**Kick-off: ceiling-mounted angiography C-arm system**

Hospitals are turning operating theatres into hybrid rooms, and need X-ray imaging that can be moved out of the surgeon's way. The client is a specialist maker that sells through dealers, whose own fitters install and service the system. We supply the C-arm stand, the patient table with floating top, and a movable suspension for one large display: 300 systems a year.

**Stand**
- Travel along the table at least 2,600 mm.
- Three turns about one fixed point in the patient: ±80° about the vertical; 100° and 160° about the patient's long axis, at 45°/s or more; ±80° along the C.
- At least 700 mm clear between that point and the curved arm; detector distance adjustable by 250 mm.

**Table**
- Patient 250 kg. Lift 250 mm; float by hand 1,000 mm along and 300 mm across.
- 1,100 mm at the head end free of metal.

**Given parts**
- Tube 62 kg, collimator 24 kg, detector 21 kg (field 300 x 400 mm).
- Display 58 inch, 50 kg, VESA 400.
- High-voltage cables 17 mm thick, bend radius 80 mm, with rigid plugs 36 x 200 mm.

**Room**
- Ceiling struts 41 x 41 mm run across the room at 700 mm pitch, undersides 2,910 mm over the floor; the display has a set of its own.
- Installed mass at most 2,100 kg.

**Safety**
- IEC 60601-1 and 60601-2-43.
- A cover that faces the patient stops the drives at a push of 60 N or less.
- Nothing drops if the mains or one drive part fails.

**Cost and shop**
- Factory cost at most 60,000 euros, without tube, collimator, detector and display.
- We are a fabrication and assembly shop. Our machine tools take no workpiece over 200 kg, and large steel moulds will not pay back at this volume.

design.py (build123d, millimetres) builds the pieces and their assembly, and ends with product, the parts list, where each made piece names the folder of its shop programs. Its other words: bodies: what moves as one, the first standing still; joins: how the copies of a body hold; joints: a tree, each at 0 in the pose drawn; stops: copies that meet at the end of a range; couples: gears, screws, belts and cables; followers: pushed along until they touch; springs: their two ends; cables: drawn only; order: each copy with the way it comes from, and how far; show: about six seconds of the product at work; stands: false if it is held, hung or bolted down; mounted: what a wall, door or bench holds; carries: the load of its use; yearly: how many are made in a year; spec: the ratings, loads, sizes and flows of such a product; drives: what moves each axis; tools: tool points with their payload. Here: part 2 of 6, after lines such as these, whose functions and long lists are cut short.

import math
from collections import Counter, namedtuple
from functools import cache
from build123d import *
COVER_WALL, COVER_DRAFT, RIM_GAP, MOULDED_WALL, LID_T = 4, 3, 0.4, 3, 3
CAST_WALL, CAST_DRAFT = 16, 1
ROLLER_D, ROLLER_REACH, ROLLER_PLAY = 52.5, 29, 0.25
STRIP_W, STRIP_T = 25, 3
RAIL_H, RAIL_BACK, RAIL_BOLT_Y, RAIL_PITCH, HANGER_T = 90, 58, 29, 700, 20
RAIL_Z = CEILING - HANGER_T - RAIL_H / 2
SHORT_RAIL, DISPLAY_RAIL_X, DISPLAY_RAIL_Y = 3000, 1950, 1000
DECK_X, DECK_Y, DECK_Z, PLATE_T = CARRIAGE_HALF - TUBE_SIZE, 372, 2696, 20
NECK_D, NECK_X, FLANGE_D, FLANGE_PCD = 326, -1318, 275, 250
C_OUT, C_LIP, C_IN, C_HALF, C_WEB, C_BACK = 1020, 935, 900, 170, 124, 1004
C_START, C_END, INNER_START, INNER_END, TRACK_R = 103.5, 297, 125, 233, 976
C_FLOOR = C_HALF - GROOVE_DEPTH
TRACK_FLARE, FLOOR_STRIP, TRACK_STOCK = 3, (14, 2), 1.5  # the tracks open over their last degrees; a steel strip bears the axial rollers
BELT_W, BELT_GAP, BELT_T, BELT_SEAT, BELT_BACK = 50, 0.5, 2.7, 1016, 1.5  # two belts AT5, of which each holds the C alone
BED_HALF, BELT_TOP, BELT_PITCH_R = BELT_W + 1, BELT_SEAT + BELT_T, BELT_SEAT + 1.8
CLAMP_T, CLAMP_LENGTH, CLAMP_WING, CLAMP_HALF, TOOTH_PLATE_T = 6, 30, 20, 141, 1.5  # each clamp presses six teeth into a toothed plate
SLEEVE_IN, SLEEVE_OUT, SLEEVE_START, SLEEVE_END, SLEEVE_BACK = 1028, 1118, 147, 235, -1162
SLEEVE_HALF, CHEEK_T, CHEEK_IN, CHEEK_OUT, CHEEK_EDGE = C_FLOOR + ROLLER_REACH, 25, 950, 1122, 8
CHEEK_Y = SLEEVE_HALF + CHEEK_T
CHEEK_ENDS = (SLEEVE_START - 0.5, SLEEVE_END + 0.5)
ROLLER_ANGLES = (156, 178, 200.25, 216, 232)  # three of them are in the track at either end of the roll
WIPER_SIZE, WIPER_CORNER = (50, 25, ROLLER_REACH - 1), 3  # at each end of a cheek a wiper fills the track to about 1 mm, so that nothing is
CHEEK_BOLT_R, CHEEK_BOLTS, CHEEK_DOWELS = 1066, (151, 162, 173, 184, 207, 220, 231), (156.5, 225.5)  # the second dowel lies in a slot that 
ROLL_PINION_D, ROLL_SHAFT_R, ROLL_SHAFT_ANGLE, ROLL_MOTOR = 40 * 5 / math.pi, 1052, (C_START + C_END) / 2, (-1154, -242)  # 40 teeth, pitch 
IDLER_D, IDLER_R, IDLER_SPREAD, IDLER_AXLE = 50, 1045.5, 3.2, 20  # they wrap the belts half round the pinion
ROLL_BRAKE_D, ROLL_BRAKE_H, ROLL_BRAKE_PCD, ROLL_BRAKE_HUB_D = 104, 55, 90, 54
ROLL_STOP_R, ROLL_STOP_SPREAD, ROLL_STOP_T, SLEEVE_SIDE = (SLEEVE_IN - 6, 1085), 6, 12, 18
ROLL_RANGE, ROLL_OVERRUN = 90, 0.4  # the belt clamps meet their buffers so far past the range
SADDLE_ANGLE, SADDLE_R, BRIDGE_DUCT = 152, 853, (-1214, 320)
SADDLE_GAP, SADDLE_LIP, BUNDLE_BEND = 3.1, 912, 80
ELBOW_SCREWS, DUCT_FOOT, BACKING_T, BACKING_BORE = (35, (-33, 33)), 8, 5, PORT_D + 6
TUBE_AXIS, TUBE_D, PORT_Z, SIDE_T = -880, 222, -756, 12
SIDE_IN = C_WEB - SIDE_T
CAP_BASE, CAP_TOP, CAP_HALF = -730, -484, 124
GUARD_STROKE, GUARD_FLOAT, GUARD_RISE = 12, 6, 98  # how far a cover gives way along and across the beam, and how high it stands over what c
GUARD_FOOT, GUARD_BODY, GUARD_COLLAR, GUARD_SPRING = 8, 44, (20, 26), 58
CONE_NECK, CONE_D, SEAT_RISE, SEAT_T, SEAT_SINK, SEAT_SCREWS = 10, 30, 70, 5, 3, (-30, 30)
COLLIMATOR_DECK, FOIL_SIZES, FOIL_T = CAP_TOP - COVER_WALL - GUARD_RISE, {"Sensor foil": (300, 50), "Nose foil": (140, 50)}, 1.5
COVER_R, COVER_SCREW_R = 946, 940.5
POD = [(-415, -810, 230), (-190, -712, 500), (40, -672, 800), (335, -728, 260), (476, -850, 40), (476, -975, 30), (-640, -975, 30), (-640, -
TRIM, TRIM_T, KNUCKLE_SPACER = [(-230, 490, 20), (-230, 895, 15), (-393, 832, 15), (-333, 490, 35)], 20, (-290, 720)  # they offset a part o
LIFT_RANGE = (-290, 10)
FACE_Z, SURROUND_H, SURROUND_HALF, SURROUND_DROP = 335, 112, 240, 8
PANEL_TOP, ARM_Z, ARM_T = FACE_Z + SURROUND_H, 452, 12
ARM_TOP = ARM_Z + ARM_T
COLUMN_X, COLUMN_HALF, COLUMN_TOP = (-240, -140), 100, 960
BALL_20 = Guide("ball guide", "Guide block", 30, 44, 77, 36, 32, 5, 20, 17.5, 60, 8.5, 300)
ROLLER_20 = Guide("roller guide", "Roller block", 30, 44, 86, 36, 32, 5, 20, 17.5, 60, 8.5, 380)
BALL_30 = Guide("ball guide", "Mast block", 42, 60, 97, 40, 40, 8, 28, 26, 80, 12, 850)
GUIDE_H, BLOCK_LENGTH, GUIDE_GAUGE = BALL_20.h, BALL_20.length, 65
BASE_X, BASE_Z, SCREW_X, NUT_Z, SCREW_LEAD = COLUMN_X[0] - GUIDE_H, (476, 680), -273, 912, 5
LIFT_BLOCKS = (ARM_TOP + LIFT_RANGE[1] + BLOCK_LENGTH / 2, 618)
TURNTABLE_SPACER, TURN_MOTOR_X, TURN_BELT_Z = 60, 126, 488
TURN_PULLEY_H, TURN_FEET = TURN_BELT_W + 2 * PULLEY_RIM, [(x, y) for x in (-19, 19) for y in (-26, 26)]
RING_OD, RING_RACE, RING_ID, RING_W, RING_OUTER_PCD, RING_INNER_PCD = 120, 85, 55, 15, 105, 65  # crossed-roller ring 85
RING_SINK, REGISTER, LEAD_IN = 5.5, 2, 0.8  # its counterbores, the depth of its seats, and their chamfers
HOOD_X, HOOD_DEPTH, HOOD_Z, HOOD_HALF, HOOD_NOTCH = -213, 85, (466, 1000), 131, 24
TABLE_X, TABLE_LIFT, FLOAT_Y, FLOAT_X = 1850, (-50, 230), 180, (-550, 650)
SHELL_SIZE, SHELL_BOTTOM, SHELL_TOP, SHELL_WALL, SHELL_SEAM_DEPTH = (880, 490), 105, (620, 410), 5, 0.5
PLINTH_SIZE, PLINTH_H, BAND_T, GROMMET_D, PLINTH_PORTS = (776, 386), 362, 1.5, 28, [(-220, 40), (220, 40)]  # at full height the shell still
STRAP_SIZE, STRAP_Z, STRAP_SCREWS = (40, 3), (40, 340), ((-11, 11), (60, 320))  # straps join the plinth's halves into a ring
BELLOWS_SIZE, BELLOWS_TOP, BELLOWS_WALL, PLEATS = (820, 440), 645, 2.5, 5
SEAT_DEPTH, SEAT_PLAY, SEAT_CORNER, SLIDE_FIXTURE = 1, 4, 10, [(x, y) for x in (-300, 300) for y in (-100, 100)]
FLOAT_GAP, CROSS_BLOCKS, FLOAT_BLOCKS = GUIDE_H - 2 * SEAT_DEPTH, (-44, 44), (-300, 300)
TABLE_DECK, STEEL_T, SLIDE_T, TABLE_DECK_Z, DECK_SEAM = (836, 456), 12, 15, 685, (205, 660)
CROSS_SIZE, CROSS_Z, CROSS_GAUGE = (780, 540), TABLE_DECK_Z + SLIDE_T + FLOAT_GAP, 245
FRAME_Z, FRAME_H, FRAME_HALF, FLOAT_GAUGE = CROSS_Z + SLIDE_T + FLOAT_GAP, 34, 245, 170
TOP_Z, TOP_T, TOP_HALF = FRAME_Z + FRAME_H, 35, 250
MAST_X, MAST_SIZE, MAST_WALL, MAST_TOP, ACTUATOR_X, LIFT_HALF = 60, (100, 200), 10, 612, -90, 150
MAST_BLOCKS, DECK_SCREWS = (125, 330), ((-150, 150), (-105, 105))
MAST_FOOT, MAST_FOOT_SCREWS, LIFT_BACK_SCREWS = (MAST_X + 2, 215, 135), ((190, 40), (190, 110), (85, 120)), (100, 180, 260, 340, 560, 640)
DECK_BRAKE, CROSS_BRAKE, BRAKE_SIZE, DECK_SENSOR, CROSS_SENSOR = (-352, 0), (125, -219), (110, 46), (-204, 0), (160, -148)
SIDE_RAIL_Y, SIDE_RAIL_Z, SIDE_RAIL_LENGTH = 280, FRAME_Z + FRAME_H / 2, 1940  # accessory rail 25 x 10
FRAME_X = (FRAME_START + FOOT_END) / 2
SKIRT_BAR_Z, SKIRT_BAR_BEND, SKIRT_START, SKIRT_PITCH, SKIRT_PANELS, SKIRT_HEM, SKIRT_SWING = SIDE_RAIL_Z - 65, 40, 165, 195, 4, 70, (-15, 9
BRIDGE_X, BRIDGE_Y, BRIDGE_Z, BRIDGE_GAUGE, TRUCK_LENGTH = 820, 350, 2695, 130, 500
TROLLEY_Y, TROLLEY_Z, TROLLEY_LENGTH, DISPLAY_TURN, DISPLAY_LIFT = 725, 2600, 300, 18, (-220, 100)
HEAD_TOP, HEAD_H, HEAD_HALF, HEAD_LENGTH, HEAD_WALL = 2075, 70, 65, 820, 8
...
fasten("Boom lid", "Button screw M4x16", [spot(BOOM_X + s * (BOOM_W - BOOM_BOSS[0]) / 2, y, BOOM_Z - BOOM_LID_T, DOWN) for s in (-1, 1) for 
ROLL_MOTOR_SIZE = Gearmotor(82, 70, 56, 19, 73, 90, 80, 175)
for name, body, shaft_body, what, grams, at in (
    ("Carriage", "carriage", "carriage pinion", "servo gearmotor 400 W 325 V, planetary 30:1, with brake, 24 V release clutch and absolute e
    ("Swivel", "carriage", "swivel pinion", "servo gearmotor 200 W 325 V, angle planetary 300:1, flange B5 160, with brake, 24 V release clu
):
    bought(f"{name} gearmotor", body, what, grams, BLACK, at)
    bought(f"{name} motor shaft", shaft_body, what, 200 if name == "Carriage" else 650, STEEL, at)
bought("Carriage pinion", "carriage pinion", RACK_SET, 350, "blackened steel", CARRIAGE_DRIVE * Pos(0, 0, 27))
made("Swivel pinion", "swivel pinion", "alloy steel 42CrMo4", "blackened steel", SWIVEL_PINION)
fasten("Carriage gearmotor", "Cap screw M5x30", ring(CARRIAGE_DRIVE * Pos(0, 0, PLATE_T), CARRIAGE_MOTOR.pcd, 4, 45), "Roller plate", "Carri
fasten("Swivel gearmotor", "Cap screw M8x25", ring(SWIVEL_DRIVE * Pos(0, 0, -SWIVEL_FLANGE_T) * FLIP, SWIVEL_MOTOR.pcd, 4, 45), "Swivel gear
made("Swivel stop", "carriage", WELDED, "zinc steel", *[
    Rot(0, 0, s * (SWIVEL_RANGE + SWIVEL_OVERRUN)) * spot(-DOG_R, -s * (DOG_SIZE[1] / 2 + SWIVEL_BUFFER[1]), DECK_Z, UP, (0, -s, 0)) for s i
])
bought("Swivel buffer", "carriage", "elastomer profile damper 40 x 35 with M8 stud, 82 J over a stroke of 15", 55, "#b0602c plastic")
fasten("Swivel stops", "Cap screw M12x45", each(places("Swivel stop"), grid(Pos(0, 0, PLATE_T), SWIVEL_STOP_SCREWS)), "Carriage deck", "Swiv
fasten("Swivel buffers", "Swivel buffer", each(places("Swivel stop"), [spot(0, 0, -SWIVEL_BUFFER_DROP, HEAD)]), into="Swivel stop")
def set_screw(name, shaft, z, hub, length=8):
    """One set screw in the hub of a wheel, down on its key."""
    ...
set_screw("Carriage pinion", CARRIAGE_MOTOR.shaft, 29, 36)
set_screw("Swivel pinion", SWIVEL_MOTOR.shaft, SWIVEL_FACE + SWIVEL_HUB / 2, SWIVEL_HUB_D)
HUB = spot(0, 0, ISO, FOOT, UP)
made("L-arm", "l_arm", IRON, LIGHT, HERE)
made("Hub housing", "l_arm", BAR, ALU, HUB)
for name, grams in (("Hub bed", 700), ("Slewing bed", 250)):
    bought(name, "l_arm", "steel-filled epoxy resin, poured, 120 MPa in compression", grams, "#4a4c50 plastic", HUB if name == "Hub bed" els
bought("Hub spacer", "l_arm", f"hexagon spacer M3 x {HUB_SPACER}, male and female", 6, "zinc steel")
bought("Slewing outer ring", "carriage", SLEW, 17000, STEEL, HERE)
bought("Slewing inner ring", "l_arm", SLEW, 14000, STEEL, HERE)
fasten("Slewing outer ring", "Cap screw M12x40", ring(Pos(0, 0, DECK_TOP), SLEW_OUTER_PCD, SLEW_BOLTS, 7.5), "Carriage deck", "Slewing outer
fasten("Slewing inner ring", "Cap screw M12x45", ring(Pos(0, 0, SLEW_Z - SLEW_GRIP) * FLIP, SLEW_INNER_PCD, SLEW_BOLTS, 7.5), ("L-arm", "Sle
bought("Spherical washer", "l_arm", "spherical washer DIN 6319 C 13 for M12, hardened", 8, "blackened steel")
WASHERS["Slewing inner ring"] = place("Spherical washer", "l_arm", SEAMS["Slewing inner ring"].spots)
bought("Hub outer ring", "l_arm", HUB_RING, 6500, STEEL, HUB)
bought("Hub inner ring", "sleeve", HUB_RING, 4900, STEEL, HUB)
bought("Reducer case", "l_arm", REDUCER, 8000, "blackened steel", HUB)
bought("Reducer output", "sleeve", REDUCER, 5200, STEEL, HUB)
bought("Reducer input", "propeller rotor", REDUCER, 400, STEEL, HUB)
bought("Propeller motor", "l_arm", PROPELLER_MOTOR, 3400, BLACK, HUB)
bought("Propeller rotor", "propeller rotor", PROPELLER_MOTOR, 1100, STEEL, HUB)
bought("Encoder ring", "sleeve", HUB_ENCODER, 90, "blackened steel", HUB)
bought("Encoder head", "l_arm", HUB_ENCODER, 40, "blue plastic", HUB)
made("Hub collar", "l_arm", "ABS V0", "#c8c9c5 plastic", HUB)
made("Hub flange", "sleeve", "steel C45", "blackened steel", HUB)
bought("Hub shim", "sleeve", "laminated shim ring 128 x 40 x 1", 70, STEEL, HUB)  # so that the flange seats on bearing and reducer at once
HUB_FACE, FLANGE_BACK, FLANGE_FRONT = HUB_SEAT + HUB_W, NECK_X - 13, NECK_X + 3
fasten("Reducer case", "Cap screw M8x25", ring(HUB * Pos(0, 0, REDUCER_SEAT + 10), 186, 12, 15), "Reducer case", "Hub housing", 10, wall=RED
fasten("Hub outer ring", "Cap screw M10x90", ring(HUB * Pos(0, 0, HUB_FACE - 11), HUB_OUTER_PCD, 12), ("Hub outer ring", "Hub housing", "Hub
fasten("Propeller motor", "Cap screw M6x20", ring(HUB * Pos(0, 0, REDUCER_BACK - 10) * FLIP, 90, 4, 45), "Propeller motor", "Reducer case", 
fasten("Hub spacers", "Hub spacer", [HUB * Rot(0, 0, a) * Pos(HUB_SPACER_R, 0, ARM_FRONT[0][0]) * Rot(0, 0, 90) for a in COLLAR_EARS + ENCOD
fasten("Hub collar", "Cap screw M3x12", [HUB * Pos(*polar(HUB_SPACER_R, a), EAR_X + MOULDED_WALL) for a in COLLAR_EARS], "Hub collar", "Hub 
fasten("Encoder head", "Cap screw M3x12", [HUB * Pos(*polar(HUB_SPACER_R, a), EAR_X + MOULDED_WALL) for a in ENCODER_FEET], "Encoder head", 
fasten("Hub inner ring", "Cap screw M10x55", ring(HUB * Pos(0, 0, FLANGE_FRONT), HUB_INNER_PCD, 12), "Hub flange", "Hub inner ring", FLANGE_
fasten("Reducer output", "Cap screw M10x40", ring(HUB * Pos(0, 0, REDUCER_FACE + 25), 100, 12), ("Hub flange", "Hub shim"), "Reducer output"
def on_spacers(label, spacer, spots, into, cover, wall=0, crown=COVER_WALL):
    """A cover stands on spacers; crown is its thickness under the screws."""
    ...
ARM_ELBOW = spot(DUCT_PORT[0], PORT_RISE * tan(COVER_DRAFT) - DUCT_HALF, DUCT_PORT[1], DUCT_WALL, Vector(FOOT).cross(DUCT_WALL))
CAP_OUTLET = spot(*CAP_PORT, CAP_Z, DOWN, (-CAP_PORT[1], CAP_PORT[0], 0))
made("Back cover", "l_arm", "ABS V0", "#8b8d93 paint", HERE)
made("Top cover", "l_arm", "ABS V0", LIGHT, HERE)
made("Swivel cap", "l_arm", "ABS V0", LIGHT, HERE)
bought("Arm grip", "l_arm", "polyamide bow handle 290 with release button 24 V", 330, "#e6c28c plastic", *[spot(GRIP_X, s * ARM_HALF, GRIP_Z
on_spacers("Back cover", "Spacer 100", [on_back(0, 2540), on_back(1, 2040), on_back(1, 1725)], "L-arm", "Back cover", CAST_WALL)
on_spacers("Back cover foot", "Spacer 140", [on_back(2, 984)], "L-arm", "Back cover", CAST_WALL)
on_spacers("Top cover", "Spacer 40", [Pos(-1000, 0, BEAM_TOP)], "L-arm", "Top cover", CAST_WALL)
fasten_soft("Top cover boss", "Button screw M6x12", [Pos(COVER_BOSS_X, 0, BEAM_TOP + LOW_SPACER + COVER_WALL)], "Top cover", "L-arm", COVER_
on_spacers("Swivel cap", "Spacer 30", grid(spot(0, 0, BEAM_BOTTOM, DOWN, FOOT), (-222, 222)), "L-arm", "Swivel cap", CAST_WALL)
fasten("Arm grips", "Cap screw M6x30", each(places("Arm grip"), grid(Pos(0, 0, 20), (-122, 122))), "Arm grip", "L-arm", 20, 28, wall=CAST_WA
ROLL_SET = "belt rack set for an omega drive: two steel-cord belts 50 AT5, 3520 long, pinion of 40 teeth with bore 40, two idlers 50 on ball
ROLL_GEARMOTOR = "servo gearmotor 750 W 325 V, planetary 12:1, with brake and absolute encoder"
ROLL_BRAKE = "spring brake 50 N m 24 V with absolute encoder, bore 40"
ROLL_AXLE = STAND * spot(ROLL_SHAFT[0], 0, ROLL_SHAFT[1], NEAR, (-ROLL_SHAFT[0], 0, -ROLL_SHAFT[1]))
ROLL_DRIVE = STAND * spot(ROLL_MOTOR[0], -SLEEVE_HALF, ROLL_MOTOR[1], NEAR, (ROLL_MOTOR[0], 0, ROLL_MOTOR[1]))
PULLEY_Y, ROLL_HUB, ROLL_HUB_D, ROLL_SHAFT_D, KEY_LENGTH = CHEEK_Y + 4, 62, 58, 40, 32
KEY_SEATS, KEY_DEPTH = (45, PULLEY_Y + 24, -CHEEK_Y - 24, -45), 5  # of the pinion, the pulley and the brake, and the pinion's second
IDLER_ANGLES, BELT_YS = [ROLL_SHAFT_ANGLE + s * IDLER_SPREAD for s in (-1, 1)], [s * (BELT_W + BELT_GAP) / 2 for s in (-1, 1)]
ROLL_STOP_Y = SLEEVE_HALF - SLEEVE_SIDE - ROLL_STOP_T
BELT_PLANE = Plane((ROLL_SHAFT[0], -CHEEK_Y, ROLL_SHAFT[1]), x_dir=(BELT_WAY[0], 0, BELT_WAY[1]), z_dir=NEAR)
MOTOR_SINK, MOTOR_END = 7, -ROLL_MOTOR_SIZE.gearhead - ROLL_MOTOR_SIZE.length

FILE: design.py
made("Sleeve frame", "sleeve", "aluminium A356", "#aeb0b1 paint", STAND)
made("Near cheek", "sleeve", BAR, DARK, STAND)
made("Far cheek", "sleeve", BAR, DARK, STAND)
made("Hose bridge", "sleeve", PROFILE, "#aeb0b1 paint", STAND * Pos(BRIDGE_DUCT[0], 0, BRIDGE_DUCT[1]))
made("Belt cover", "sleeve", "ABS V0", DARK, STAND)
made("Motor cover", "sleeve", "ABS V0", "#3a3b3f plastic", ROLL_DRIVE)
made("Roll stop", "sleeve", WELDED, "zinc steel", *[STAND * Pos(0, s * (ROLL_STOP_Y + ROLL_STOP_T / 2)) for s in (-1, 1)])
made("Roll shaft", "roll shaft", "hardened shaft steel", STEEL, ROLL_AXLE)
made("Shaft sleeve", "roll shaft", BAR, ALU, *[ROLL_AXLE * turn * Pos(0, 0, ROLL_HUB) for turn in (HERE, FLIP)])
bought("Roll pinion", "roll shaft", ROLL_SET, 1700, STEEL, ROLL_AXLE)
bought("Belt loop", "sleeve", ROLL_SET, 35, "#55565a plastic", *[STAND * Pos(0, y) for y in BELT_YS])
PIECES["Belt loop"]["material"] = "TPU"
# An idler's far screw turns its eccentric, which tensions the belts, and its near screw locks it
bought("Belt idler", "sleeve", ROLL_SET, 1300, STEEL, *[on_flank(IDLER_R, a, 0) for a in IDLER_ANGLES])
# The second brake holds the C if the motor's belt or gearing breaks; its encoder shows that they have
bought("Roll brake", "sleeve", ROLL_BRAKE, 2300, DARK, ROLL_AXLE * FLIP * Pos(0, 0, CHEEK_Y))
bought("Roll brake hub", "roll shaft", ROLL_BRAKE, 400, STEEL, *places("Roll brake"))
bought("Roll gearmotor", "sleeve", ROLL_GEARMOTOR, 6200, BLACK, ROLL_DRIVE)
bought("Roll motor shaft", "roll motor", ROLL_GEARMOTOR, 300, STEEL, ROLL_DRIVE)
bought("Roll pulley", "roll shaft", "timing pulley 8M, 38 teeth, for a belt of 21, bore 40", 1400, STEEL, ROLL_AXLE * Pos(0, 0, PULLEY_Y))
bought("Roll motor pulley", "roll motor", "timing pulley 8M, 22 teeth, for a belt of 21, bore 19", 560, STEEL, ROLL_DRIVE * Pos(0, 0, PULLEY_Y - SLEEVE_HALF))
bought("Roll belt", "sleeve", "timing belt 8M with carbon cord, 21 wide, 656 long", 65, "black rubber", STAND)
bought("Shaft key", "roll shaft", "parallel key DIN 6885 A 12 x 8 x 32", 22, STEEL, *[ROLL_AXLE * spot(ROLL_SHAFT_D / 2 - KEY_DEPTH, 0, z, FOOT, UP) for z in KEY_SEATS])
for name, body, grams in (("Bearing outer ring", "sleeve", 120), ("Bearing inner ring", "roll shaft", 75)):
    bought(name, body, "deep-groove ball bearing 6008-2RS, 40 x 68 x 15", grams, STEEL, *[ROLL_AXLE * turn * Pos(0, 0, SLEEVE_HALF) for turn in (HERE, FLIP)])
PIECES["Dowel"] = {"bought": "ISO2338 8x24"}
place("Dowel", "sleeve", [on_flank(CHEEK_BOLT_R, a, s * (SLEEVE_HALF - 12)) for s in (-1, 1) for a in CHEEK_DOWELS])
fasten("Hub flange", "Cap screw M12x35", ring(HUB * Pos(0, 0, FLANGE_BACK) * FLIP, FLANGE_PCD, 16, 11.25), "Hub flange", "Sleeve frame", FLANGE_FRONT - FLANGE_BACK, wall=22)
WIPER_ANGLES = [end + s * math.degrees(WIPER_SIZE[1] / 2 / TRACK_R) for end, s in zip(CHEEK_ENDS, (1, -1))]
made("Track wiper", "sleeve", "acetal (POM)", BLACK)
for cheek, s in (("Near cheek", -1), ("Far cheek", 1)):
    wipers = [spot(*on_flank(TRACK_R, a, s * SLEEVE_HALF).position, (0, -s, 0), Plane(radial(1, a)).z_dir) for a in WIPER_ANGLES]
    place("Track wiper", "sleeve", wipers)
    fasten(f"{cheek} wipers", "Flat screw M5x40", each(wipers, grid(Pos(0, 0, WIPER_SIZE[2]), (-12, 12))), "Track wiper", cheek, WIPER_SIZE[2])
    fasten(cheek, "Cap screw M10x30", [on_flank(CHEEK_BOLT_R, a, s * (SLEEVE_HALF + 14)) for a in CHEEK_BOLTS], cheek, "Sleeve frame", 14, CHEEK_T - 14, wall=SLEEVE_SIDE)
    fasten(f"{cheek} rollers", "Track roller", [on_flank(TRACK_R, a, s * SLEEVE_HALF) * FLIP for a in ROLLER_ANGLES], into=cheek, wall=CHEEK_T)
    fasten(f"{cheek} idlers", "Cap screw M10x60", [on_flank(IDLER_R, a, s * (SLEEVE_HALF + 14)) for a in IDLER_ANGLES], (cheek, "Sleeve frame"), "Belt idler", SLEEVE_HALF + 14 - ROLL_STOP_Y, CHEEK_T - 14)
fasten("Roll gearmotor", "Cap screw M6x30", ring(ROLL_DRIVE * Pos(0, 0, CHEEK_T - MOTOR_SINK), ROLL_MOTOR_SIZE.pcd, 4, 45), (), "Roll gearmotor", CHEEK_T - MOTOR_SINK, MOTOR_SINK)
fasten("Roll stops", "Flat screw M8x30", [on_flank(CHEEK_BOLT_R, ROLL_SHAFT_ANGLE + a, s * SLEEVE_HALF) for s in (-1, 1) for a in (-2.2, 2.2)], "Sleeve frame", "Roll stop", SLEEVE_SIDE, wall=ROLL_STOP_T)
fasten("Roll brake", "Cap screw M6x70", ring(places("Roll brake")[0] * Pos(0, 0, ROLL_BRAKE_H), ROLL_BRAKE_PCD, 3), "Roll brake", "Far cheek", ROLL_BRAKE_H)
fasten("Motor cover", "Button screw M4x10", grid(ROLL_DRIVE * Pos(0, 0, MOTOR_END - MOULDED_WALL) * FLIP, (-18, 18)), "Motor cover", "Roll gearmotor", 3)
on_spacers("Belt cover", "Spacer 50", grid(STAND * BELT_PLANE.location, (80, 135)), "Near cheek", "Belt cover")
fasten("Hose bridge", "Cap screw M6x20", [STAND * spot(SLEEVE_BACK - DUCT_FOOT, 0, BRIDGE_DUCT[1] + z, HEAD) for z in (-62, 62)], "Hose bridge", "Sleeve frame", DUCT_FOOT, wall=CAST_WALL)
set_screw("Roll pinion", ROLL_SHAFT_D, (BED_HALF + ROLL_HUB) / 2, ROLL_HUB_D, 6)
set_screw("Roll pulley", ROLL_SHAFT_D, 37, ROLL_HUB_D, 6)
set_screw("Roll motor pulley", ROLL_MOTOR_SIZE.shaft, 37, 40)

# ======================================================================== layout: C, source and detector
C_SCREW_R, C_SCREWS = 959, {"Cradle plate": (259, 266, 274, 281), "Lift plate": (106, 110, 114, 118)}  # in the track's floor, beside the path of the axial rollers
NOSE, CROWN = (STAND * Rot(0, -a, 0) for a in (C_END, C_START))
SADDLE = STAND * Rot(0, 180 - SADDLE_ANGLE, 0)
made("C profile", "c_arm", PROFILE, LIGHT, STAND)
INNER_ARCS = {"C inner profile": (SADDLE_ANGLE + SADDLE_GAP, INNER_END), "C upper profile": (INNER_START, SADDLE_ANGLE - SADDLE_GAP)}
for name in INNER_ARCS:
    made(name, "c_arm", PROFILE, LIGHT, STAND)
    PIECES[name]["inside"] = BEIGE
for name in ("Outer insert", "Inner insert"):
    made(name, "c_arm", "spring steel", STEEL, *[STAND * Pos(0, s * (C_FLOOR + STRIP_W / 2)) for s in (-1, 1)])
made("Floor strip", "c_arm", "spring steel", STEEL, *[STAND * Pos(0, s * (C_FLOOR - FLOOR_STRIP[1] / 2)) for s in (-1, 1)])
bought("Belt rack", "c_arm", ROLL_SET, 560, "#55565a plastic", *[STAND * Pos(0, y) for y in BELT_YS])
PIECES["Belt rack"]["material"] = "TPU"
CLAMP_ANGLE = math.degrees(CLAMP_LENGTH / 2 / C_OUT)
made("Belt clamp", "c_arm", "stainless steel 304", "stainless steel", radial(C_OUT, C_START + CLAMP_ANGLE), radial(C_OUT, C_END - CLAMP_ANGLE) * HALF_TURN)
bought("Tooth plate", "c_arm", ROLL_SET, 40, STEEL, *each(places("Belt clamp"), [Pos(0, 0, BELT_SEAT - C_OUT)]))
made("Nose cap", "c_arm", "ABS V0", LIGHT, NOSE)
made("Crown cap", "c_arm", SHEET, LIGHT, CROWN)
made("Hose saddle", "c_arm", PROFILE, "#8b8d93 paint", SADDLE)
made("Saddle end", "c_arm", SHEET, "#8b8d93 paint", SADDLE)
made("Saddle mouth", "c_arm", SHEET, "#8b8d93 paint", SADDLE)
for name in ("Cradle plate", "Lift plate"):
    made(name, "c_arm", BAR, ALU, *[STAND * Pos(0, s * (SIDE_IN + SIDE_T / 2)) for s in (-1, 1)])
made("Trim weight", "c_arm", "mild steel S235", "zinc steel", *[STAND * Pos(0, s * (C_WEB + k * TRIM_T)) for k in (0.5, 1.5) for s in (-1, 1)])
fasten("Belt clamps", "Flat screw M6x16", each(places("Belt clamp"), grid(Pos(0, 0, CLAMP_T), (-62, 62))), "Belt clamp", "C profile", CLAMP_T, wall=C_OUT - C_BACK)
fasten("Belt clamp ends", "Flat screw M6x16", each(places("Belt clamp"), grid(Pos(0, (CLAMP_WING - CLAMP_LENGTH) / 2, CLAMP_T), (-130, 130))), "Belt clamp", "C profile", CLAMP_T)
bought("Side shim", "c_arm", "laminated slotted shim 30 x 24 x 1 for M8", 4, STEEL)  # they take up the play of the rolled channel
SHIM_WAYS, SHIMS = {"Cradle plate": UP, "Lift plate": (0.4, 0, -1)}, {}
for name, angles in C_SCREWS.items():
    fasten(name, "Flat screw M8x30", [on_flank(C_SCREW_R, a, s * C_FLOOR) for s in (-1, 1) for a in angles], "C profile", name, C_FLOOR - C_WEB, wall=SIDE_T)
    SHIMS[name] = place("Side shim", "c_arm", [spot(*on_flank(C_SCREW_R, a, s * C_WEB).position, (0, s, 0), SHIM_WAYS[name]) for s in (-1, 1) for a in angles])
fasten("Trim weights", "Flat screw M8x50", [STAND * spot(x, s * (C_WEB + 2 * TRIM_T), z, (0, s, 0)) for s in (-1, 1) for x, z in ((-255, 620), (-255, 840), (-345, 780))], "Trim weight", "Lift plate", 2 * TRIM_T, wall=SIDE_T)
on_spacers("Nose cap", "Spacer 20", grid(NOSE, (984,), (-132, 132)), "C profile", "Nose cap")
fasten("Crown cap", "Button screw M5x12", grid(CROWN * Pos(0, 0, -LID_T) * FLIP, (TRACK_R,), (-134, 134)), "Crown cap", "C profile", LID_T)
for name, a in zip(INNER_ARCS, (4, -4)):
    fasten(f"{name} saddle", "Cap screw M5x16", [radial(C_IN - DUCT_FOOT, SADDLE_ANGLE + a, y) * FLIP for y in (-110, 110)], "Hose saddle", name, DUCT_FOOT, wall=6)
fasten("Saddle end", "Tapping screw 4.2x16", [SADDLE * spot(x - SADDLE_R, C_HALF, ELBOW_SCREWS[0], FAR) for x in ELBOW_SCREWS[1]], "Saddle end", "Hose saddle", LID_T)
ELBOW_HALVES = {"Hose elbow": -1, "Elbow shell": 1}
for name in ELBOW_HALVES:
    bought(name, "l_arm", "two-part flange elbow 90 degrees for corrugated conduit 64, which closes round the cables", 190, "#8b8d93 plastic", ARM_ELBOW)
    place(name, "sleeve", [places("Hose bridge")[0] * spot(0, s * SLEEVE_HALF, 0, (0, s, 0), DOWN) for s in (1, -1)])
    place(name, "c_arm", [SADDLE * spot(-SADDLE_R, -C_HALF, 0, NEAR, DOWN)])
made("Hose backing", "l_arm", "mild steel S235", "zinc steel", *[at * Pos(0, 0, -COVER_WALL) for at in (ARM_ELBOW, CAP_OUTLET)])


def flange_on(label, flange, host, spots, wall=0):
    """A hose's flange: on a plastic cover with screws into a plate behind it, on a metal wall with screws that end within it, on a duct's end with tapping screws."""
    if PIECES[host].get("material") == "ABS V0":
        fasten(label, "Cap screw M4x16", spots, (flange, host), "Hose backing", 6 + COVER_WALL, wall=BACKING_T)
    elif wall:
        fasten(label, "Cap screw M4x12", spots, flange, host, 6, wall=wall)
    elif host == "Hose saddle":
        fasten(label, "Tapping screw 4.2x19", spots, (flange, "Saddle mouth"), host, 6 + LID_T)
    else:
        fasten(label, "Tapping screw 4.2x16", spots, flange, host, 6)


for host, elbows in (("Back cover", (0,)), ("Hose bridge", (1, 2)), ("Hose saddle", (3,))):
    for name, y in zip(ELBOW_HALVES, ELBOW_SCREWS[1]):
        flange_on(f"{host} {name}", name, host, [places(name)[k] * Pos(-ELBOW_SCREWS[0], y, 6) for k in elbows])

PORT_TOP = PORT_Z + SIDE_T
made("Port plate", "c_arm", BAR, ALU, STAND)
bought("X-ray tube", "c_arm", "X-ray tube assembly 125 kV 100 kW, rotating anode 200, oil-cooled, lead-lined", 62000, "#d9d8cf paint", STAND)
bought("Collimator", "c_arm", "motorised collimator 24 V with copper filters and dose chamber", 24000, "#4b4d52 paint", STAND)
made("Collimator cap", "tube guard", "ABS V0", LIGHT, STAND)
fasten("X-ray tube", "Flat screw M8x25", ring(STAND * Pos(0, 0, PORT_TOP), 110, 4, 45), "Port plate", "X-ray tube", SIDE_T)
fasten("Port plate", "Cap screw M6x25", [STAND * spot(x, s * C_WEB, PORT_Z + SIDE_T / 2, (0, s, 0)) for s in (-1, 1) for x in (-130, 0, 130)], "Cradle plate", "Port plate", SIDE_T)
fasten("Collimator", "Cap screw M6x20", grid(STAND * Pos(0, 0, PORT_TOP + 10), (-135, 135), (-60, 60)), "Collimator", "Port plate", 10, wall=SIDE_T)
COVER_SCREWS = {"pod": (238, 252, 270, 288), "knuckle": (109, 116, 123)}
for word, s in (("Near", -1), ("Far", 1)):
    for cover, plate, (x, z) in (("pod", "Cradle plate", (0, -790)), ("knuckle", "Lift plate", KNUCKLE_SPACER)):
        name = f"{word} {cover} cover"
        made(name, "c_arm", "ABS V0", LIGHT, STAND)
        fasten(f"{name} rim", "Button screw M4x10", [on_flank(COVER_SCREW_R, a, s * (C_HALF + COVER_WALL)) for a in COVER_SCREWS[cover]], name, "C profile", COVER_WALL)
        on_spacers(name, "Spacer 46", [STAND * spot(x, s * C_WEB, z, (0, s, 0))], plate, name, SIDE_T)

GUARD_SWITCH = "sprung plunger switch M10 with round foot, 24 V, normally closed, opens at 1, stroke 12"
Guard = namedtuple("Guard", "plungers springs cones seats")
GUARDS, FOILS = {}, {}
bought("Guard switch", "c_arm", GUARD_SWITCH, 60, "brass")
bought("Guard plunger", "c_arm", GUARD_SWITCH, 12, STEEL)
made("Guard spring", "c_arm", "spring steel", STEEL)
made("Guard cone", "c_arm", "acetal (POM)", "white plastic")
made("Guard seat", "c_arm", BAR, ALU)
for name, (length, width) in FOIL_SIZES.items():
    bought(name, "c_arm", f"capacitive proximity sensor {length} x {width}, self-adhesive, 24 V, range 60, with a stop output at 15", round(length / 8.5), "#b87333 plastic")


def foils_in(cover, name, spots):
    FOILS.setdefault(cover, []).extend(zip(place(name, PLACES[cover][0][0], spots), spots))


def guard(cover, host, spots, wall, foils):
    """A cover that feels what comes near it, and gives way on its four cones when it is touched, from whatever side."""
    fixed, moving = PLACES[host][0][0], PLACES[cover][0][0]
    fasten(f"{cover} switches", "Guard switch", spots, into=host, wall=wall)
    plungers = [place("Guard plunger", f"{moving} plunger {k}", [at])[0] for k, at in enumerate(spots, 1)]
    GUARDS[cover] = Guard(plungers, place("Guard spring", fixed, each(spots, [Pos(0, 0, GUARD_FOOT)])), place("Guard cone", moving, spots), place("Guard seat", fixed, spots))
    fasten(f"{cover} spacers", "Spacer 70", each(spots, grid(HERE, SEAT_SCREWS)), into=host, wall=wall)
    fasten(f"{cover} seats", "Flat screw M6x16", each(spots, grid(Pos(0, 0, SEAT_RISE + SEAT_T), SEAT_SCREWS)), "Guard seat", "Spacer 70", SEAT_T)
    fasten(cover, "Button screw M4x12", each(spots, [Pos(0, 0, GUARD_RISE + COVER_WALL)]), cover, "Guard cone", COVER_WALL)
    foils_in(cover, "Sensor foil", foils)


CAP_DRAFT, CAP_CONES, SURROUND_CONES = 4, (80, 52), (150, 201)
guard("Collimator cap", "Collimator", [STAND * spot(s * CAP_CONES[0], t * CAP_CONES[1], COLLIMATOR_DECK, UP, FAR) for s in (-1, 1) for t in (-1, 1)], 0,
      [STAND * turn * Pos(0, CAP_HALF - COVER_WALL, CAP_BASE) * Rot(90 + CAP_DRAFT, 0, 0) * Pos(0, 70) for turn in BOTH])
# The pod is rigid: foils behind its flanks and its nose stop the stand before it touches
NOSE_WAY = (Vector(POD[4][0], 0, POD[4][1]) - Vector(POD[3][0], 0, POD[3][1])).normalized()
NOSE_INWARD, NOSE_FOIL_AT = Vector(NOSE_WAY.Z, 0, -NOSE_WAY.X), 106
for cover, s in (("Near pod cover", -1), ("Far pod cover", 1)):
    foils_in(cover, "Sensor foil", [STAND * spot(x, s * C_HALF, z, (0, -s, 0), FOOT) for x, z in ((-180, -830), (180, -800))])
    lean = Vector(0, s, 0) + NOSE_INWARD * tan(COVER_DRAFT)
    middle = Vector(POD[3][0], 0, POD[3][1]) + NOSE_WAY * NOSE_FOIL_AT + NOSE_INWARD * COVER_WALL + lean * (C_HALF / 2 - 4)
    foils_in(cover, "Nose foil", [STAND * spot(*middle, NOSE_INWARD - Vector(0, s, 0) * tan(COVER_DRAFT), lean)])

# Guide rails: the origin lies under the rail's middle, and z points to the blocks' faces
BALL_SCREW, SMALL_RING = "ball screw drive 16 x 5 with safety nut, servo motor 150 W 48 V, brake, travel limits and absolute encoder", "crossed-roller bearing RU85, 55 x 120 x 15, sealed, inner ring tapped M5"
TURN_GEARMOTOR = "servo motor 24 V 20 W with worm gear 150:1, angle sensor and slotted feet"
GUIDES = {"Lift rail": (BALL_20, 480), "Mast rail": (BALL_30, 590), "Cross rail": (ROLLER_20, 534), "Float rail": (BALL_20, 1900)}

def guides(name, rail_body, rails, host, host_wall, rail_screw, block_body, blocks, carrier, carrier_wall, block_screw):
    """Two rails on their host, and their blocks on the carrier."""
    g, length = GUIDES[name]
    size = 20 if g.thread == 5 else 30
    bought(name, rail_body, f"{g.what} rail, size {size}, {length} long", round(length * g.rail * g.rail_h / 160), STEEL, *rails)
    bought(g.block, block_body, f"{g.what} block, size {size}", g.grams, "#2f6b4a paint")
    pitch = g.pitch * (2 if length > 1000 else 1)  # the long rails have only every second hole
    count, grip = (length - 30) // pitch + 1, g.rail_h - g.sink
    fasten(name, f"Cap screw M{g.thread}x{rail_screw}", each(rails, grid(Pos(0, 0, grip), [pitch * (k - (count - 1) / 2) for k in range(count)])), name, host, grip, g.sink, wall=host_wall)
    BLOCKS[name] = place(g.block, block_body, blocks)
    holes = grid(Pos(0, 0, g.h + carrier_wall), (-g.along / 2, g.along / 2), (-g.across / 2, g.across / 2))
    fasten(f"{name} carrier", f"Cap screw M{g.thread}x{block_screw}", each(blocks, holes), carrier, g.block, carrier_wall)


def on_column(y, z):
    return STAND * spot(COLUMN_X[0], y, z, HEAD, UP)


BASE_T = 40
LIFT_SCREW, TURN_DRIVE = STAND * Pos(SCREW_X, 0, 0), STAND * Pos(TURN_MOTOR_X, 0, ARM_TOP)
COLUMN_PORTS = [(x, y) for x in (COLUMN_X[0] + 16, COLUMN_X[1] - 14) for y in (-86, 86)]
made("Lift base", "c_arm", PROFILE, ALU, STAND)
made("Lift column", "lift", PROFILE, LIGHT, STAND)
made("Column hood", "c_arm", "ABS V0", LIGHT, STAND)
made("Detector arm", "lift", BAR, LIGHT, STAND)
made("Turntable cover", "lift", "ABS V0", LIGHT, STAND)
bought("Lift motor", "c_arm", BALL_SCREW, 1300, BLACK, LIFT_SCREW)
bought("Lift screw", "lift screw", BALL_SCREW, 600, STEEL, LIFT_SCREW)
bought("Lift nut", "lift", BALL_SCREW, 500, "blackened steel", LIFT_SCREW)
guides("Lift rail", "lift", [on_column(y, 710) for y in (-GUIDE_GAUGE, GUIDE_GAUGE)], "Lift column", 8, 16, "c_arm", [on_column(y, z) for y in (-GUIDE_GAUGE, GUIDE_GAUGE) for z in LIFT_BLOCKS], "Lift base", BASE_T, 45)
fasten("Lift stop", "Cap screw M6x10", [on_column(82.5, LIFT_BLOCKS[1] + BLOCK_LENGTH / 2 - LIFT_RANGE[0] + HEAD_D[6] / 2)], into="Lift column")
fasten("Lift nut", "Cap screw M5x16", [on_column(y, NUT_Z + z) * Pos(0, 0, 9) for y in (-30, 30) for z in (-11, 11)], "Lift nut", "Lift column", 9, wall=8)
fasten("Lift motor", "Cap screw M5x50", [STAND * spot(BASE_X - BASE_T, y, z, HEAD) for y in (-33, 33) for z in (560, 585)], "Lift base", "Lift motor", BASE_T, wall=10)
fasten("Lift base", "Flat screw M8x25", [STAND * spot(BASE_X - BASE_T / 2, s * C_WEB, z, (0, s, 0)) for s in (-1, 1) for z in (512, 568, 660)], "Lift plate", "Lift base", SIDE_T)
fasten("Detector arm", "Flat screw M8x30", [STAND * spot(x, y, ARM_Z, DOWN) for x, y in COLUMN_PORTS], "Detector arm", "Lift column", ARM_T)
HOOD_SCREW_RISE = 47
fasten("Column hood", "Button screw M4x12", [STAND * spot(HOOD_X + HOOD_SCREW_RISE, s * (HOOD_HALF + 0.3 - HOOD_SCREW_RISE * tan(COVER_DRAFT)), z, (0, s, 0)) for s in (-1, 1) for z in (600, 860)], "Column hood", "Lift plate", COVER_WALL + 0.8, wall=SIDE_T)
on_spacers("Turntable cover", "Spacer 60", grid(STAND * Pos(0, 0, ARM_TOP), (30,), (-135, 135)), "Detector arm", "Turntable cover", ARM_T, 4.1)

DISPLAY = Pos(BRIDGE_X, TROLLEY_Y) * Rot(0, 0, DISPLAY_TURN)
RING_Z = ARM_TOP - REGISTER
bought("Small outer ring", "lift", SMALL_RING, 600, STEEL, STAND * Pos(0, 0, RING_Z))
bought("Small inner ring", "detector", SMALL_RING, 400, STEEL, STAND * Pos(0, 0, RING_Z))
made("Detector spindle", "detector", BAR, ALU, STAND)
made("Detector plate", "detector", BAR, LIGHT, STAND)
made("Detector surround", "detector guard", "ABS V0", BEIGE, STAND)
bought("Flat detector", "detector", "flat X-ray detector 300 x 400, 24 V, water-cooled, with fibre link", 21000, "#d0d2d4 paint", STAND)
bought("Scatter grid", "detector", "anti-scatter grid 320 x 420", 1600, BLACK, STAND)
bought("Turn pulley", "detector", "timing pulley AT5, 60 teeth, for a belt of 16, bore 45", 380, ALU, STAND * Pos(0, 0, TURN_BELT_Z))
bought("Turn gearmotor", "lift", TURN_GEARMOTOR, 520, "zinc steel", TURN_DRIVE)
bought("Turn motor shaft", "turn motor", TURN_GEARMOTOR, 30, STEEL, TURN_DRIVE)
bought("Turn motor pulley", "turn motor", "timing pulley AT5, 15 teeth, for a belt of 16, bore 8", 32, ALU, STAND * Pos(TURN_MOTOR_X, 0, TURN_BELT_Z))
bought("Turn belt", "lift", "timing belt 16 AT5, 450 long", 25, "black rubber", STAND)
fasten("Turn bearing", "Cap screw M5x20", ring(STAND * Pos(0, 0, RING_Z + RING_W - RING_SINK), RING_OUTER_PCD, 8, 22.5), "Small outer ring", "Detector arm", RING_W - RING_SINK, RING_SINK, wall=ARM_T - REGISTER)
fasten("Detector plate", "Flat screw M5x35", ring(STAND * Pos(0, 0, PANEL_TOP - 10) * FLIP, RING_INNER_PCD, 4, 45), ("Detector plate", "Detector spindle"), "Small inner ring", RING_Z - PANEL_TOP + 10, wall=RING_W)
fasten("Turn pulley", "Cap screw M5x40", ring(STAND * Pos(0, 0, TURN_BELT_Z + TURN_PULLEY_H), RING_INNER_PCD, 4), "Turn pulley", "Small inner ring", TURN_BELT_Z + TURN_PULLEY_H - RING_Z - RING_W, wall=RING_W)
fasten("Turn gearmotor", "Cap screw M4x30", [TURN_DRIVE * Pos(x, y, 22) for x, y in TURN_FEET], (), "Detector arm", 22, wall=ARM_T)
fasten("Flat detector", "Flat screw M6x20", grid(STAND * Pos(0, 0, PANEL_TOP), (-190, 190), (-150, 150)), "Detector plate", "Flat detector", 10)
fasten("Scatter grid", "Cap screw M4x16", grid(STAND * spot(0, 0, FACE_Z + 22, DOWN, FOOT), (-208, 208), (-120, 120)), "Scatter grid", "Flat detector", 8)
guard("Detector surround", "Detector plate", grid(STAND * Pos(0, 0, PANEL_TOP - 10) * FLIP, *[(-half, half) for half in SURROUND_CONES]), 10,
      [STAND * Rot(0, 0, a) * Pos(0, SURROUND_HALF - COVER_WALL, PANEL_TOP - SURROUND_DROP) * Rot(90 - COVER_DRAFT, 0, 0) * Pos(0, -49) for a in range(0, 360, 90)])
set_screw("Turn motor pulley", 8, TURN_PULLEY_H + 5, 20, 5)

# ======================================================================== layout: table
ACTUATOR = "ball screw actuator 8 kN with safety nut, stroke 280, servo motor 400 W 325 V with brake, and a second brake on the screw that holds 8 kN, wired to the motor's socket"
SHELL_SLOPE = math.degrees(math.atan2(SHELL_TOP[0] - SHELL_TOP[1], SHELL_SIZE[0]))
SHELL_LID = Pos(0, 0, sum(SHELL_TOP) / 2) * Rot(0, SHELL_SLOPE, 0)
HEAD_PLATE_Z, TABLE_DECK_TOP, CROSS_TOP = TABLE_DECK_Z - STEEL_T, TABLE_DECK_Z + SLIDE_T, CROSS_Z + SLIDE_T
SHELL_SPOTS = [TABLE * spot(x, s * LIFT_HALF, z, (0, s, 0)) for s in (-1, 1) for x, z in ((-140, 470), (100, 430))]
SHELL_GAP = SHELL_SIZE[1] / 2 - SHELL_WALL - LIFT_HALF
BANDS = {"Plinth": (PLINTH_SIZE, 80, 0, PLINTH_H), "Deck skirt": (TABLE_DECK, 90, BELLOWS_TOP - 4, TABLE_DECK_TOP), "Cross skirt": (CROSS_SIZE, 30, TABLE_DECK_TOP + 4, CROSS_TOP + 6)}
made("Table base", "room", WELDED, DARK, TABLE)
made("Mast", "room", WELDED, DARK, TABLE)
made("Mast foot", "room", WELDED, DARK, TABLE)
made("Lift back", "table lift", WELDED, DARK, TABLE)
made("Lift side", "table lift", WELDED, DARK, *[TABLE * Pos(0, s * (LIFT_HALF - STEEL_T / 2)) for s in (-1, 1)])
made("Lift head", "table lift", WELDED, DARK, TABLE)
made("Table deck", "table lift", WELDED, LIGHT, TABLE)
made("Pedestal shell", "table lift", "HDPE", "#c8c9c5 plastic", TABLE)
made("Shell spacer", "table lift", BAR, ALU, *SHELL_SPOTS)
made("Bellows", "table lift", "PVC", "#bdbcb4 plastic", TABLE)
made("Cross plate", "table cross", WELDED, "zinc steel", TABLE)
made("Top frame", "table top", PROFILE, "#5d5f64 paint", TABLE)
bought("Table board", "table top", "radiolucent table top 2400 x 500 x 35, carbon fibre on foam, 1.2 mm Al equivalent, for 250 kg", 15000, "#2a2a2c paint", TABLE)
made("Foot board", "table top", "phenolic laminate", LIGHT, TABLE)
made("Mattress", "table top", "foam", "#e9b97a plastic", TABLE)
made("Side rail", "table top", "stainless steel 304", "stainless steel", *[TABLE * Pos(FRAME_X, 0, SIDE_RAIL_Z) * turn * Pos(0, -SIDE_RAIL_Y) for turn in BOTH])
made("Brake strip", "table top", "stainless steel 430", "stainless steel", TABLE * Pos(CROSS_BRAKE[0] - sum(FLOAT_X) / 2, CROSS_BRAKE[1], FRAME_Z))
made("Cross strip", "table cross", "stainless steel 430", "stainless steel", TABLE * Pos(*DECK_BRAKE, CROSS_Z) * Rot(0, 0, 90))
RAIL_SPOTS = each(places("Side rail"), [spot(s * x, 0, 0, NEAR) for s in (-1, 1) for x in (260, 780, 945)])
made("Rail spacer", "table top", BAR, ALU, *each(RAIL_SPOTS, [Pos(0, 0, FRAME_HALF - SIDE_RAIL_Y)]))
for name, body, finish, host, z in (("Plinth", "room", "#55575c paint", "Table base", PLATE_T / 2), ("Deck skirt", "table lift", LIGHT, "Table deck", TABLE_DECK_Z + SLIDE_T / 2), ("Cross skirt", "table cross", LIGHT, "Cross plate", CROSS_Z + SLIDE_T / 2)):
    half = BANDS[name][0][1] / 2
    made(name, body, "steel DC01", finish, *each([TABLE], [turn * Pos(0, -half - BAND_T) for turn in BOTH]))
    fasten(name, "Button screw M5x10", each(places(name), [spot(x, 0, z, NEAR) for x in (-270, 270)]), name, host, BAND_T)
made("Plinth strap", "room", "mild steel S235", "zinc steel", *each([TABLE], [turn * Pos(PLINTH_SIZE[0] / 2, 0) for turn in BOTH]))
fasten("Plinth straps", "Button screw M4x10", each(places("Plinth strap"), [spot(BAND_T, y, z, FOOT) for y in STRAP_SCREWS[0] for z in STRAP_SCREWS[1]]), "Plinth", "Plinth strap", BAND_T, wall=STRAP_SIZE[1])
fasten("Mast foot", "Cap screw M12x35", [TABLE * Pos(x, s * y, 2 * PLATE_T) for x, y in MAST_FOOT_SCREWS for s in (-1, 1)], "Mast foot", "Table base", PLATE_T, wall=PLATE_T)
LIFT_BACK_FACE = MAST_X - BALL_30.h + SEAT_DEPTH
fasten("Lift back", "Cap screw M10x30", [TABLE * spot(LIFT_BACK_FACE - PLATE_T / 2, s * LIFT_HALF, z, (0, s, 0)) for s in (-1, 1) for z in LIFT_BACK_SCREWS], "Lift side", "Lift back", STEEL_T)
bought("Table actuator", "room", ACTUATOR, 12200, ALU, TABLE * Pos(ACTUATOR_X, 0))
bought("Actuator rod", "table lift", ACTUATOR, 3500, "chrome", TABLE * Pos(ACTUATOR_X, 0))
bought("Float brake", "table lift", "permanent-magnet bar brake 110 x 46 on a leaf spring, pulls 1200 N, released by 24 V", 800, "zinc steel", TABLE * Pos(*DECK_BRAKE, TABLE_DECK_TOP) * Rot(0, 0, 90))
place("Float brake", "table cross", [TABLE * Pos(*CROSS_BRAKE, CROSS_TOP)])
# The controller reads both floats, and keeps the stand clear of the table top
bought("Float sensor", "table lift", "absolute magnetic position sensor M12, 24 V, reads its tape at 1", 40, BLACK)
TAPES = {"Cross tape": 2 * FLOAT_Y + 40, "Float tape": FLOAT_X[1] - FLOAT_X[0] + 40}
for name, body, at in (("Cross tape", "table cross", Pos(*DECK_SENSOR, CROSS_Z) * Rot(0, 0, 90)), ("Float tape", "table top", Pos(CROSS_SENSOR[0] - sum(FLOAT_X) / 2, CROSS_SENSOR[1], FRAME_Z))):
    bought(name, body, f"coded magnetic tape 10 x 1.5, self-adhesive, {TAPES[name]} long", round(TAPES[name] * 0.06), "blackened steel", TABLE * at)
for host, at in (("Table deck", Pos(*DECK_SENSOR, TABLE_DECK_TOP)), ("Cross plate", Pos(*CROSS_SENSOR, CROSS_TOP))):
    fasten(f"{host} sensor", "Float sensor", [TABLE * at], into=host, wall=SLIDE_T)
guides("Mast rail", "room", [TABLE * spot(MAST_X, y, MAST_TOP - GUIDES["Mast rail"][1] / 2, HEAD, UP) for y in (-GUIDE_GAUGE, GUIDE_GAUGE)], "Mast", MAST_WALL - SEAT_DEPTH, 25,
       "table lift", [TABLE * spot(MAST_X, y, z, HEAD, UP) for y in (-GUIDE_GAUGE, GUIDE_GAUGE) for z in MAST_BLOCKS], "Lift back", PLATE_T - SEAT_DEPTH, 30)
guides("Cross rail", "table cross", [TABLE * spot(x, 0, CROSS_Z + SEAT_DEPTH, DOWN, FAR) for x in (-CROSS_GAUGE, CROSS_GAUGE)], "Cross plate", SLIDE_T - SEAT_DEPTH, 20,
       "table lift", [TABLE * spot(x, y, CROSS_Z + SEAT_DEPTH, DOWN, FAR) for x in (-CROSS_GAUGE, CROSS_GAUGE) for y in CROSS_BLOCKS], "Table deck", SLIDE_T - SEAT_DEPTH, 20)
guides("Float rail", "table top", [TABLE * spot(FRAME_X, y, FRAME_Z + SEAT_DEPTH, DOWN, FOOT) for y in (-FLOAT_GAUGE, FLOAT_GAUGE)], "Top frame", 0, 20,
       "table cross", [TABLE * spot(x, y, FRAME_Z + SEAT_DEPTH, DOWN, FOOT) for y in (-FLOAT_GAUGE, FLOAT_GAUGE) for x in FLOAT_BLOCKS], "Cross plate", SLIDE_T - SEAT_DEPTH, 20)
BLOCK_SIDE, BLOCK_WIDTH = 20, 46


def blocks_on(host, name, body, spots, wall):
    """Stop blocks or buffers, each with two screws."""
    place(name, body, spots)
    fasten(f"{host} {name.lower()}s", "Flat screw M6x30", each(spots, grid(Pos(0, 0, BLOCK_SIDE), (-14, 14))), name, host, BLOCK_SIDE, wall=wall)


made("Stop block", "room", BAR, ALU)
bought("Float buffer", "room", "polyurethane buffer block 46 x 20 x 20 with steel core", 60, "#b0602c plastic")
FLOAT_BUFFER, CROSS_BUFFER_X = (-60, 218), 60
blocks_on("Table deck", "Float buffer", "table lift", [TABLE * Pos(CROSS_BUFFER_X, 0, TABLE_DECK_TOP)], SLIDE_T)
blocks_on("Cross plate", "Stop block", "table cross", [TABLE * Pos(CROSS_BUFFER_X, s * (FLOAT_Y + BLOCK_SIDE), CROSS_Z) * FLIP for s in (-1, 1)], SLIDE_T)
blocks_on("Cross plate", "Float buffer", "table cross", [TABLE * Pos(*FLOAT_BUFFER, CROSS_TOP) * Rot(0, 0, 90)], SLIDE_T)
blocks_on("Top frame", "Stop block", "table top", [TABLE * Pos(*FLOAT_BUFFER, FRAME_Z) * Pos(-travel - math.copysign(BLOCK_SIDE, travel), 0) * Rot(0, 0, 90) * FLIP for travel in FLOAT_X], 0)
ROLL_BUFFER_ANGLE = ROLL_SHAFT_ANGLE - C_START - ROLL_RANGE - ROLL_OVERRUN - math.degrees((CLAMP_WING + BLOCK_SIDE / 2) / C_OUT)
blocks_on("Roll stop", "Float buffer", "sleeve", [
    spot(*on_flank(ROLL_STOP_R[0] + BLOCK_WIDTH / 2, a, s * ROLL_STOP_Y).position, (0, -s, 0), Plane(radial(1, a)).z_dir) for s in (-1, 1) for a in (ROLL_SHAFT_ANGLE - ROLL_BUFFER_ANGLE, ROLL_SHAFT_ANGLE + ROLL_BUFFER_ANGLE)
], ROLL_STOP_T)
for label, brake in zip(("Table deck", "Cross plate"), places("Float brake")):
    fasten(f"{label} brake", "Cap screw M5x25", grid(brake * Pos(0, 0, -SLIDE_T) * FLIP, (-42, 42)), label, "Float brake", SLIDE_T)
fasten("Table actuator", "Cap screw M8x25", grid(TABLE * Pos(ACTUATOR_X, 0, PLATE_T + 12), (-45, 45), (-45, 45)), "Table actuator", "Table base", 12, wall=PLATE_T)
fasten("Actuator rod", "Flat screw M8x25", ring(TABLE * Pos(ACTUATOR_X, 0, TABLE_DECK_Z), 56, 4, 45), "Lift head", "Actuator rod", STEEL_T, wall=16)
fasten("Table deck", "Flat screw M8x25", grid(TABLE * Pos(0, 0, TABLE_DECK_TOP), *DECK_SCREWS), "Table deck", "Lift head", SLIDE_T, wall=STEEL_T)
fasten_soft("Pedestal shell", "Cap screw M6x110", each(SHELL_SPOTS, [Pos(0, 0, SHELL_GAP + SHELL_WALL)]), "Pedestal shell", "Lift side", SHELL_GAP + SHELL_WALL, wall=STEEL_T)
BELLOWS_SPOTS = grid(TABLE * SHELL_LID, (200, 290), (-178, 178))
fasten_soft("Bellows", "Button screw M6x20", each(BELLOWS_SPOTS, [Pos(0, 0, BELLOWS_WALL)]), ("Bellows", "Pedestal shell"), None, BELLOWS_WALL + SHELL_WALL)

PIECES["Lock nut"] = {"bought": "ISO7040 M6"}
place("Lock nut", "table lift", each(BELLOWS_SPOTS, [Pos(0, 0, -SHELL_WALL) * FLIP]))
fasten("Brake strip", "Flat screw M5x12", grid(places("Brake strip")[0] * Pos(0, 0, -4) * FLIP, range(-640, 641, 320)), "Brake strip", "Top frame", 4)
fasten("Cross strip", "Flat screw M5x12", grid(places("Cross strip")[0] * Pos(0, 0, -4) * FLIP, (-210, 0, 210)), "Cross strip", "Cross plate", 4, wall=SLIDE_T)
fasten("Side rails", "Flat screw M8x50", RAIL_SPOTS, "Side rail", "Top frame", SIDE_RAIL_Y - FRAME_HALF)
for name, xs in (("Table board", (-930, -800, -380, 40)), ("Foot board", (200, 830))):
    fasten(name, "Flat screw M8x50", grid(TABLE * Pos(0, 0, TOP_Z + TOP_T), xs, (-FLOAT_GAUGE, FLOAT_GAUGE)), name, "Top frame", TOP_T)


def on_side_rail(x, s):
    """A spot on the outer face of a side rail; its y points away from the table."""
    return TABLE * Pos(x, s * SIDE_RAIL_Y, SIDE_RAIL_Z) * (HERE if s > 0 else HALF_TURN)


MODULE_UNIT = "table-side control module 24 V with joysticks, stop button and rail clamp"
MODULES = [on_side_rail(210, -1), on_side_rail(500, -1), on_side_rail(130, 1)]
CLAMPS, SOCKET_Y = [on_side_rail(-330, 1), on_side_rail(-950, -1)], 24
SOCKETS = each(CLAMPS, [Pos(0, SOCKET_Y)])
POST_RISE, POST_LEAN, POST_BEND, POST_TOP, POST_D = 110, 25, 60, 70, 20
POST_END = Pos(0, 0, POST_RISE - 25) * Pos(0, POST_BEND) * Rot(-POST_LEAN, 0, 0) * Pos(0, -POST_BEND, POST_TOP)
SKIRT = SOCKETS[1] * Pos(0, 0, SKIRT_BAR_Z - SIDE_RAIL_Z)
bought("Control module", "table top", MODULE_UNIT, 1700, "#c8c9c5 plastic", *MODULES)
bought("Stop button", "table top", MODULE_UNIT, 30, "red plastic", *MODULES)
bought("Rail clamp", "table top", "socket clamp for accessory rail 25 x 10, socket 20", 500, "stainless steel", CLAMPS[0])
SWIVEL_CLAMP, SWIVEL_HEAD = "swivel clamp for accessory rail 25 x 10, socket 20, with friction hinge 5 N m and stops", 8
bought("Swivel clamp", "table top", SWIVEL_CLAMP, 480, "stainless steel", CLAMPS[1])
bought("Swivel socket", "skirt", SWIVEL_CLAMP, 220, "stainless steel", SOCKETS[1])
bought("Cord hook", "table top", "spring clip with cord hook for accessory rail 25 x 10", 25, "#55575c plastic", *[on_side_rail(x, -1) for x in (690, 770, 850)])
made("Screen post", "table top", "stainless steel 304", "stainless steel", SOCKETS[0])
bought("Touch screen", "table top", "touch screen module 12 inch 24 V with post clamp", 2400, "#c8c9c5 plastic", SOCKETS[0] * POST_END)
bought("Touch glass", "table top", "touch screen module 12 inch 24 V with post clamp", 200, "#5b8fd6 plastic", SOCKETS[0] * POST_END)
made("Skirt bar", "skirt", "alloy steel 42CrMo4", "chrome", SKIRT)
bought("Post plug", "table top", "ribbed rubber plug for round tube 20 x 3", 3, "black rubber", SOCKETS[0] * spot(0, 0, -25, DOWN))
PIECES["Post plug"]["material"] = "rubber"
bought("Clamp knob", "table top", "knob screw 34, M8 x 20", 25, BLACK)
fasten("Rail clamps", "Clamp knob", [SOCKETS[0] * spot(0, POST_D / 2 + 20, 0, FAR)], into="Rail clamp", grip=10, wall=10)
fasten("Touch screen", "Set screw M5x8", [SOCKETS[0] * POST_END * spot(0, POST_D / 2 + 8, -15, FAR)], into="Touch screen", wall=8)
PANEL_XS, FLAP_X = [SKIRT_START + SKIRT_PITCH * (k + 0.5) for k in range(SKIRT_PANELS)], SKIRT_START + SKIRT_PITCH * (SKIRT_PANELS - 1)
bought("Skirt panel", "skirt", "lead rubber panel 193 x 670, 0.5 mm Pb, in a wipeable cover", 850, "#c9cbcc plastic", *[SKIRT * Pos(x, POST_D / 2) for x in PANEL_XS])
bought("Skirt flap", "skirt", "lead rubber shield 440 x 570, 0.5 mm Pb, in a padded cover", 1580, "#85867f plastic", SKIRT * Pos(FLAP_X, POST_D / 2 + 3))
for name in ("Skirt panel", "Skirt flap"):
    PIECES[name]["material"] = "rubber"
fasten("Skirt bar", "Cap screw M8x25", [SOCKETS[1] * Pos(0, 0, 25 + SWIVEL_HEAD)], "Swivel socket", "Skirt bar", SWIVEL_HEAD)
fasten("Skirt panels", "Button screw M5x12", [SKIRT * spot(x + s * 55, POST_D / 2 + 3, 0, FAR) for x in PANEL_XS[:2] for s in (-1, 1)], "Skirt panel", "Skirt bar", 3)
fasten("Skirt flap", "Button screw M5x16", [SKIRT * spot(x + s * 55, POST_D / 2 + 9, 0, FAR) for x in PANEL_XS[2:] for s in (-1, 1)], ("Skirt flap", "Skirt panel"), "Skirt bar", 9)
PEDALS = "foot switch with three pedals and carrying hoop, 24 V"
bought("Foot switch", "foot switch", PEDALS, 2600, "#9a9c9e paint", Pos(1150, -120, 0))
bought("Foot switch hoop", "foot switch", PEDALS, 300, BEIGE, Pos(1150, -120, 0))

# ======================================================================== layout: display suspension
PILLAR, SCREEN = "lifting column 24 V 1500 N, stroke 320, self-locking lead screw", "medical display 58 inch, 3840 x 2160, 230 V 400 W, VESA 400"
TROLLEY = Pos(BRIDGE_X, TROLLEY_Y, TROLLEY_Z)
TRUCK_Z, TRUCK_FOOT = BRIDGE_Z + RAIL_H / 2, 40
DISPLAY_BACK = HEAD_HALF
DISPLAY_FRONT = DISPLAY_BACK - DISPLAY_SIZE[1]
made("Bridge truck", "bridge", PROFILE, GREY, *[Pos(BRIDGE_X, 0, TRUCK_Z) * turn * Pos(0, DISPLAY_RAIL_Y - ROLLER_REACH) for turn in BOTH])
made("Bridge end", "bridge", BAR, DARK, *[BRIDGE * turn * Pos(0, SHORT_RAIL / 2) for turn in BOTH])
made("Trolley", "trolley", PROFILE, GREY, TROLLEY)
bought("Outer column", "trolley", PILLAR, 13000, LIGHT, TROLLEY)
bought("Inner column", "display lift", PILLAR, 8000, LIGHT, Pos(BRIDGE_X, TROLLEY_Y))
place("Small outer ring", "display lift", [Pos(BRIDGE_X, TROLLEY_Y, HEAD_TOP + RING_W) * FLIP])
place("Small inner ring", "display", [DISPLAY * Pos(0, 0, HEAD_TOP + RING_W) * FLIP])
made("Head beam", "display", PROFILE, LIGHT, DISPLAY)
made("Display hanger", "display", BAR, LIGHT, DISPLAY)
made("Display hoop", "display", "stainless steel 304", LIGHT, DISPLAY)
made("Hoop core", "display", BAR, ALU, *[DISPLAY * spot(s * (HOOP_GAP + HOOP_CORE_LENGTH / 2), 0, HOOP_TOP, FOOT, DOWN) for s in (-1, 1)])
made("Hoop grip", "display", "TPE", "#e6c28c plastic", *[DISPLAY * Pos(s * HOOP_HALF, 0, DISPLAY_Z) for s in (-1, 1)])
made("Hoop stay", "display", PROFILE, LIGHT, *[DISPLAY * spot(s * DISPLAY_SIZE[0] / 2, 0, DISPLAY_Z + z, (s, 0, 0), (0, 0, -s)) for s in (-1, 1) for z in (-230, 230)])
bought("Display", "display", SCREEN, 44000, BLACK, DISPLAY * Pos(0, 0, DISPLAY_Z))
bought("Display glass", "display", SCREEN, 6000, "#1a1a66 plastic", DISPLAY * Pos(0, 0, DISPLAY_Z))
STOP_GAP = math.degrees(math.asin((BLOCK_WIDTH + HEAD_D[10]) / 2 / TURN_STOP_R))
blocks_on("Head beam", "Stop block", "display", [DISPLAY * Pos(TURN_STOP_R, 0, HEAD_TOP) * Rot(0, 0, 90)], HEAD_WALL)
fasten("Column stops", "Cap screw M10x16", [Pos(BRIDGE_X, TROLLEY_Y) * spot(*polar(TURN_STOP_R, s * (90 + STOP_GAP)), PILLAR_END, DOWN) for s in (-1, 1)], into="Inner column", wall=PILLAR_FLANGE)
fasten("Bridge rollers", "Track roller", each(places("Bridge truck"), [spot(x, 0, RAIL_Z - TRUCK_Z, FAR) for x in (-215, 215)]), into="Bridge truck", wall=PLATE_T)
fasten("Bridge trucks", "Cap screw M8x55", each(places("Bridge truck"), grid(Pos(0, 0, TRUCK_FOOT), (-BRIDGE_GAUGE - RAIL_BOLT_Y, BRIDGE_GAUGE + RAIL_BOLT_Y), (20, 88))), "Bridge truck", "Bridge beam", TRUCK_FOOT)
fasten("Bridge ends", "Cap screw M6x20", each(places("Bridge end"), [spot(s * (BRIDGE_GAUGE + 2), 8, z, FAR) for s in (-1, 1) for z in (-37, 37)]), "Bridge end", "Bridge beam", 8)
fasten("Trolley rollers", "Track roller", [TROLLEY * spot(s * (BRIDGE_GAUGE - ROLLER_REACH), y, BRIDGE_Z - TROLLEY_Z, (s, 0, 0)) for s in (-1, 1) for y in (-115, 115)], into="Trolley", wall=PLATE_T)
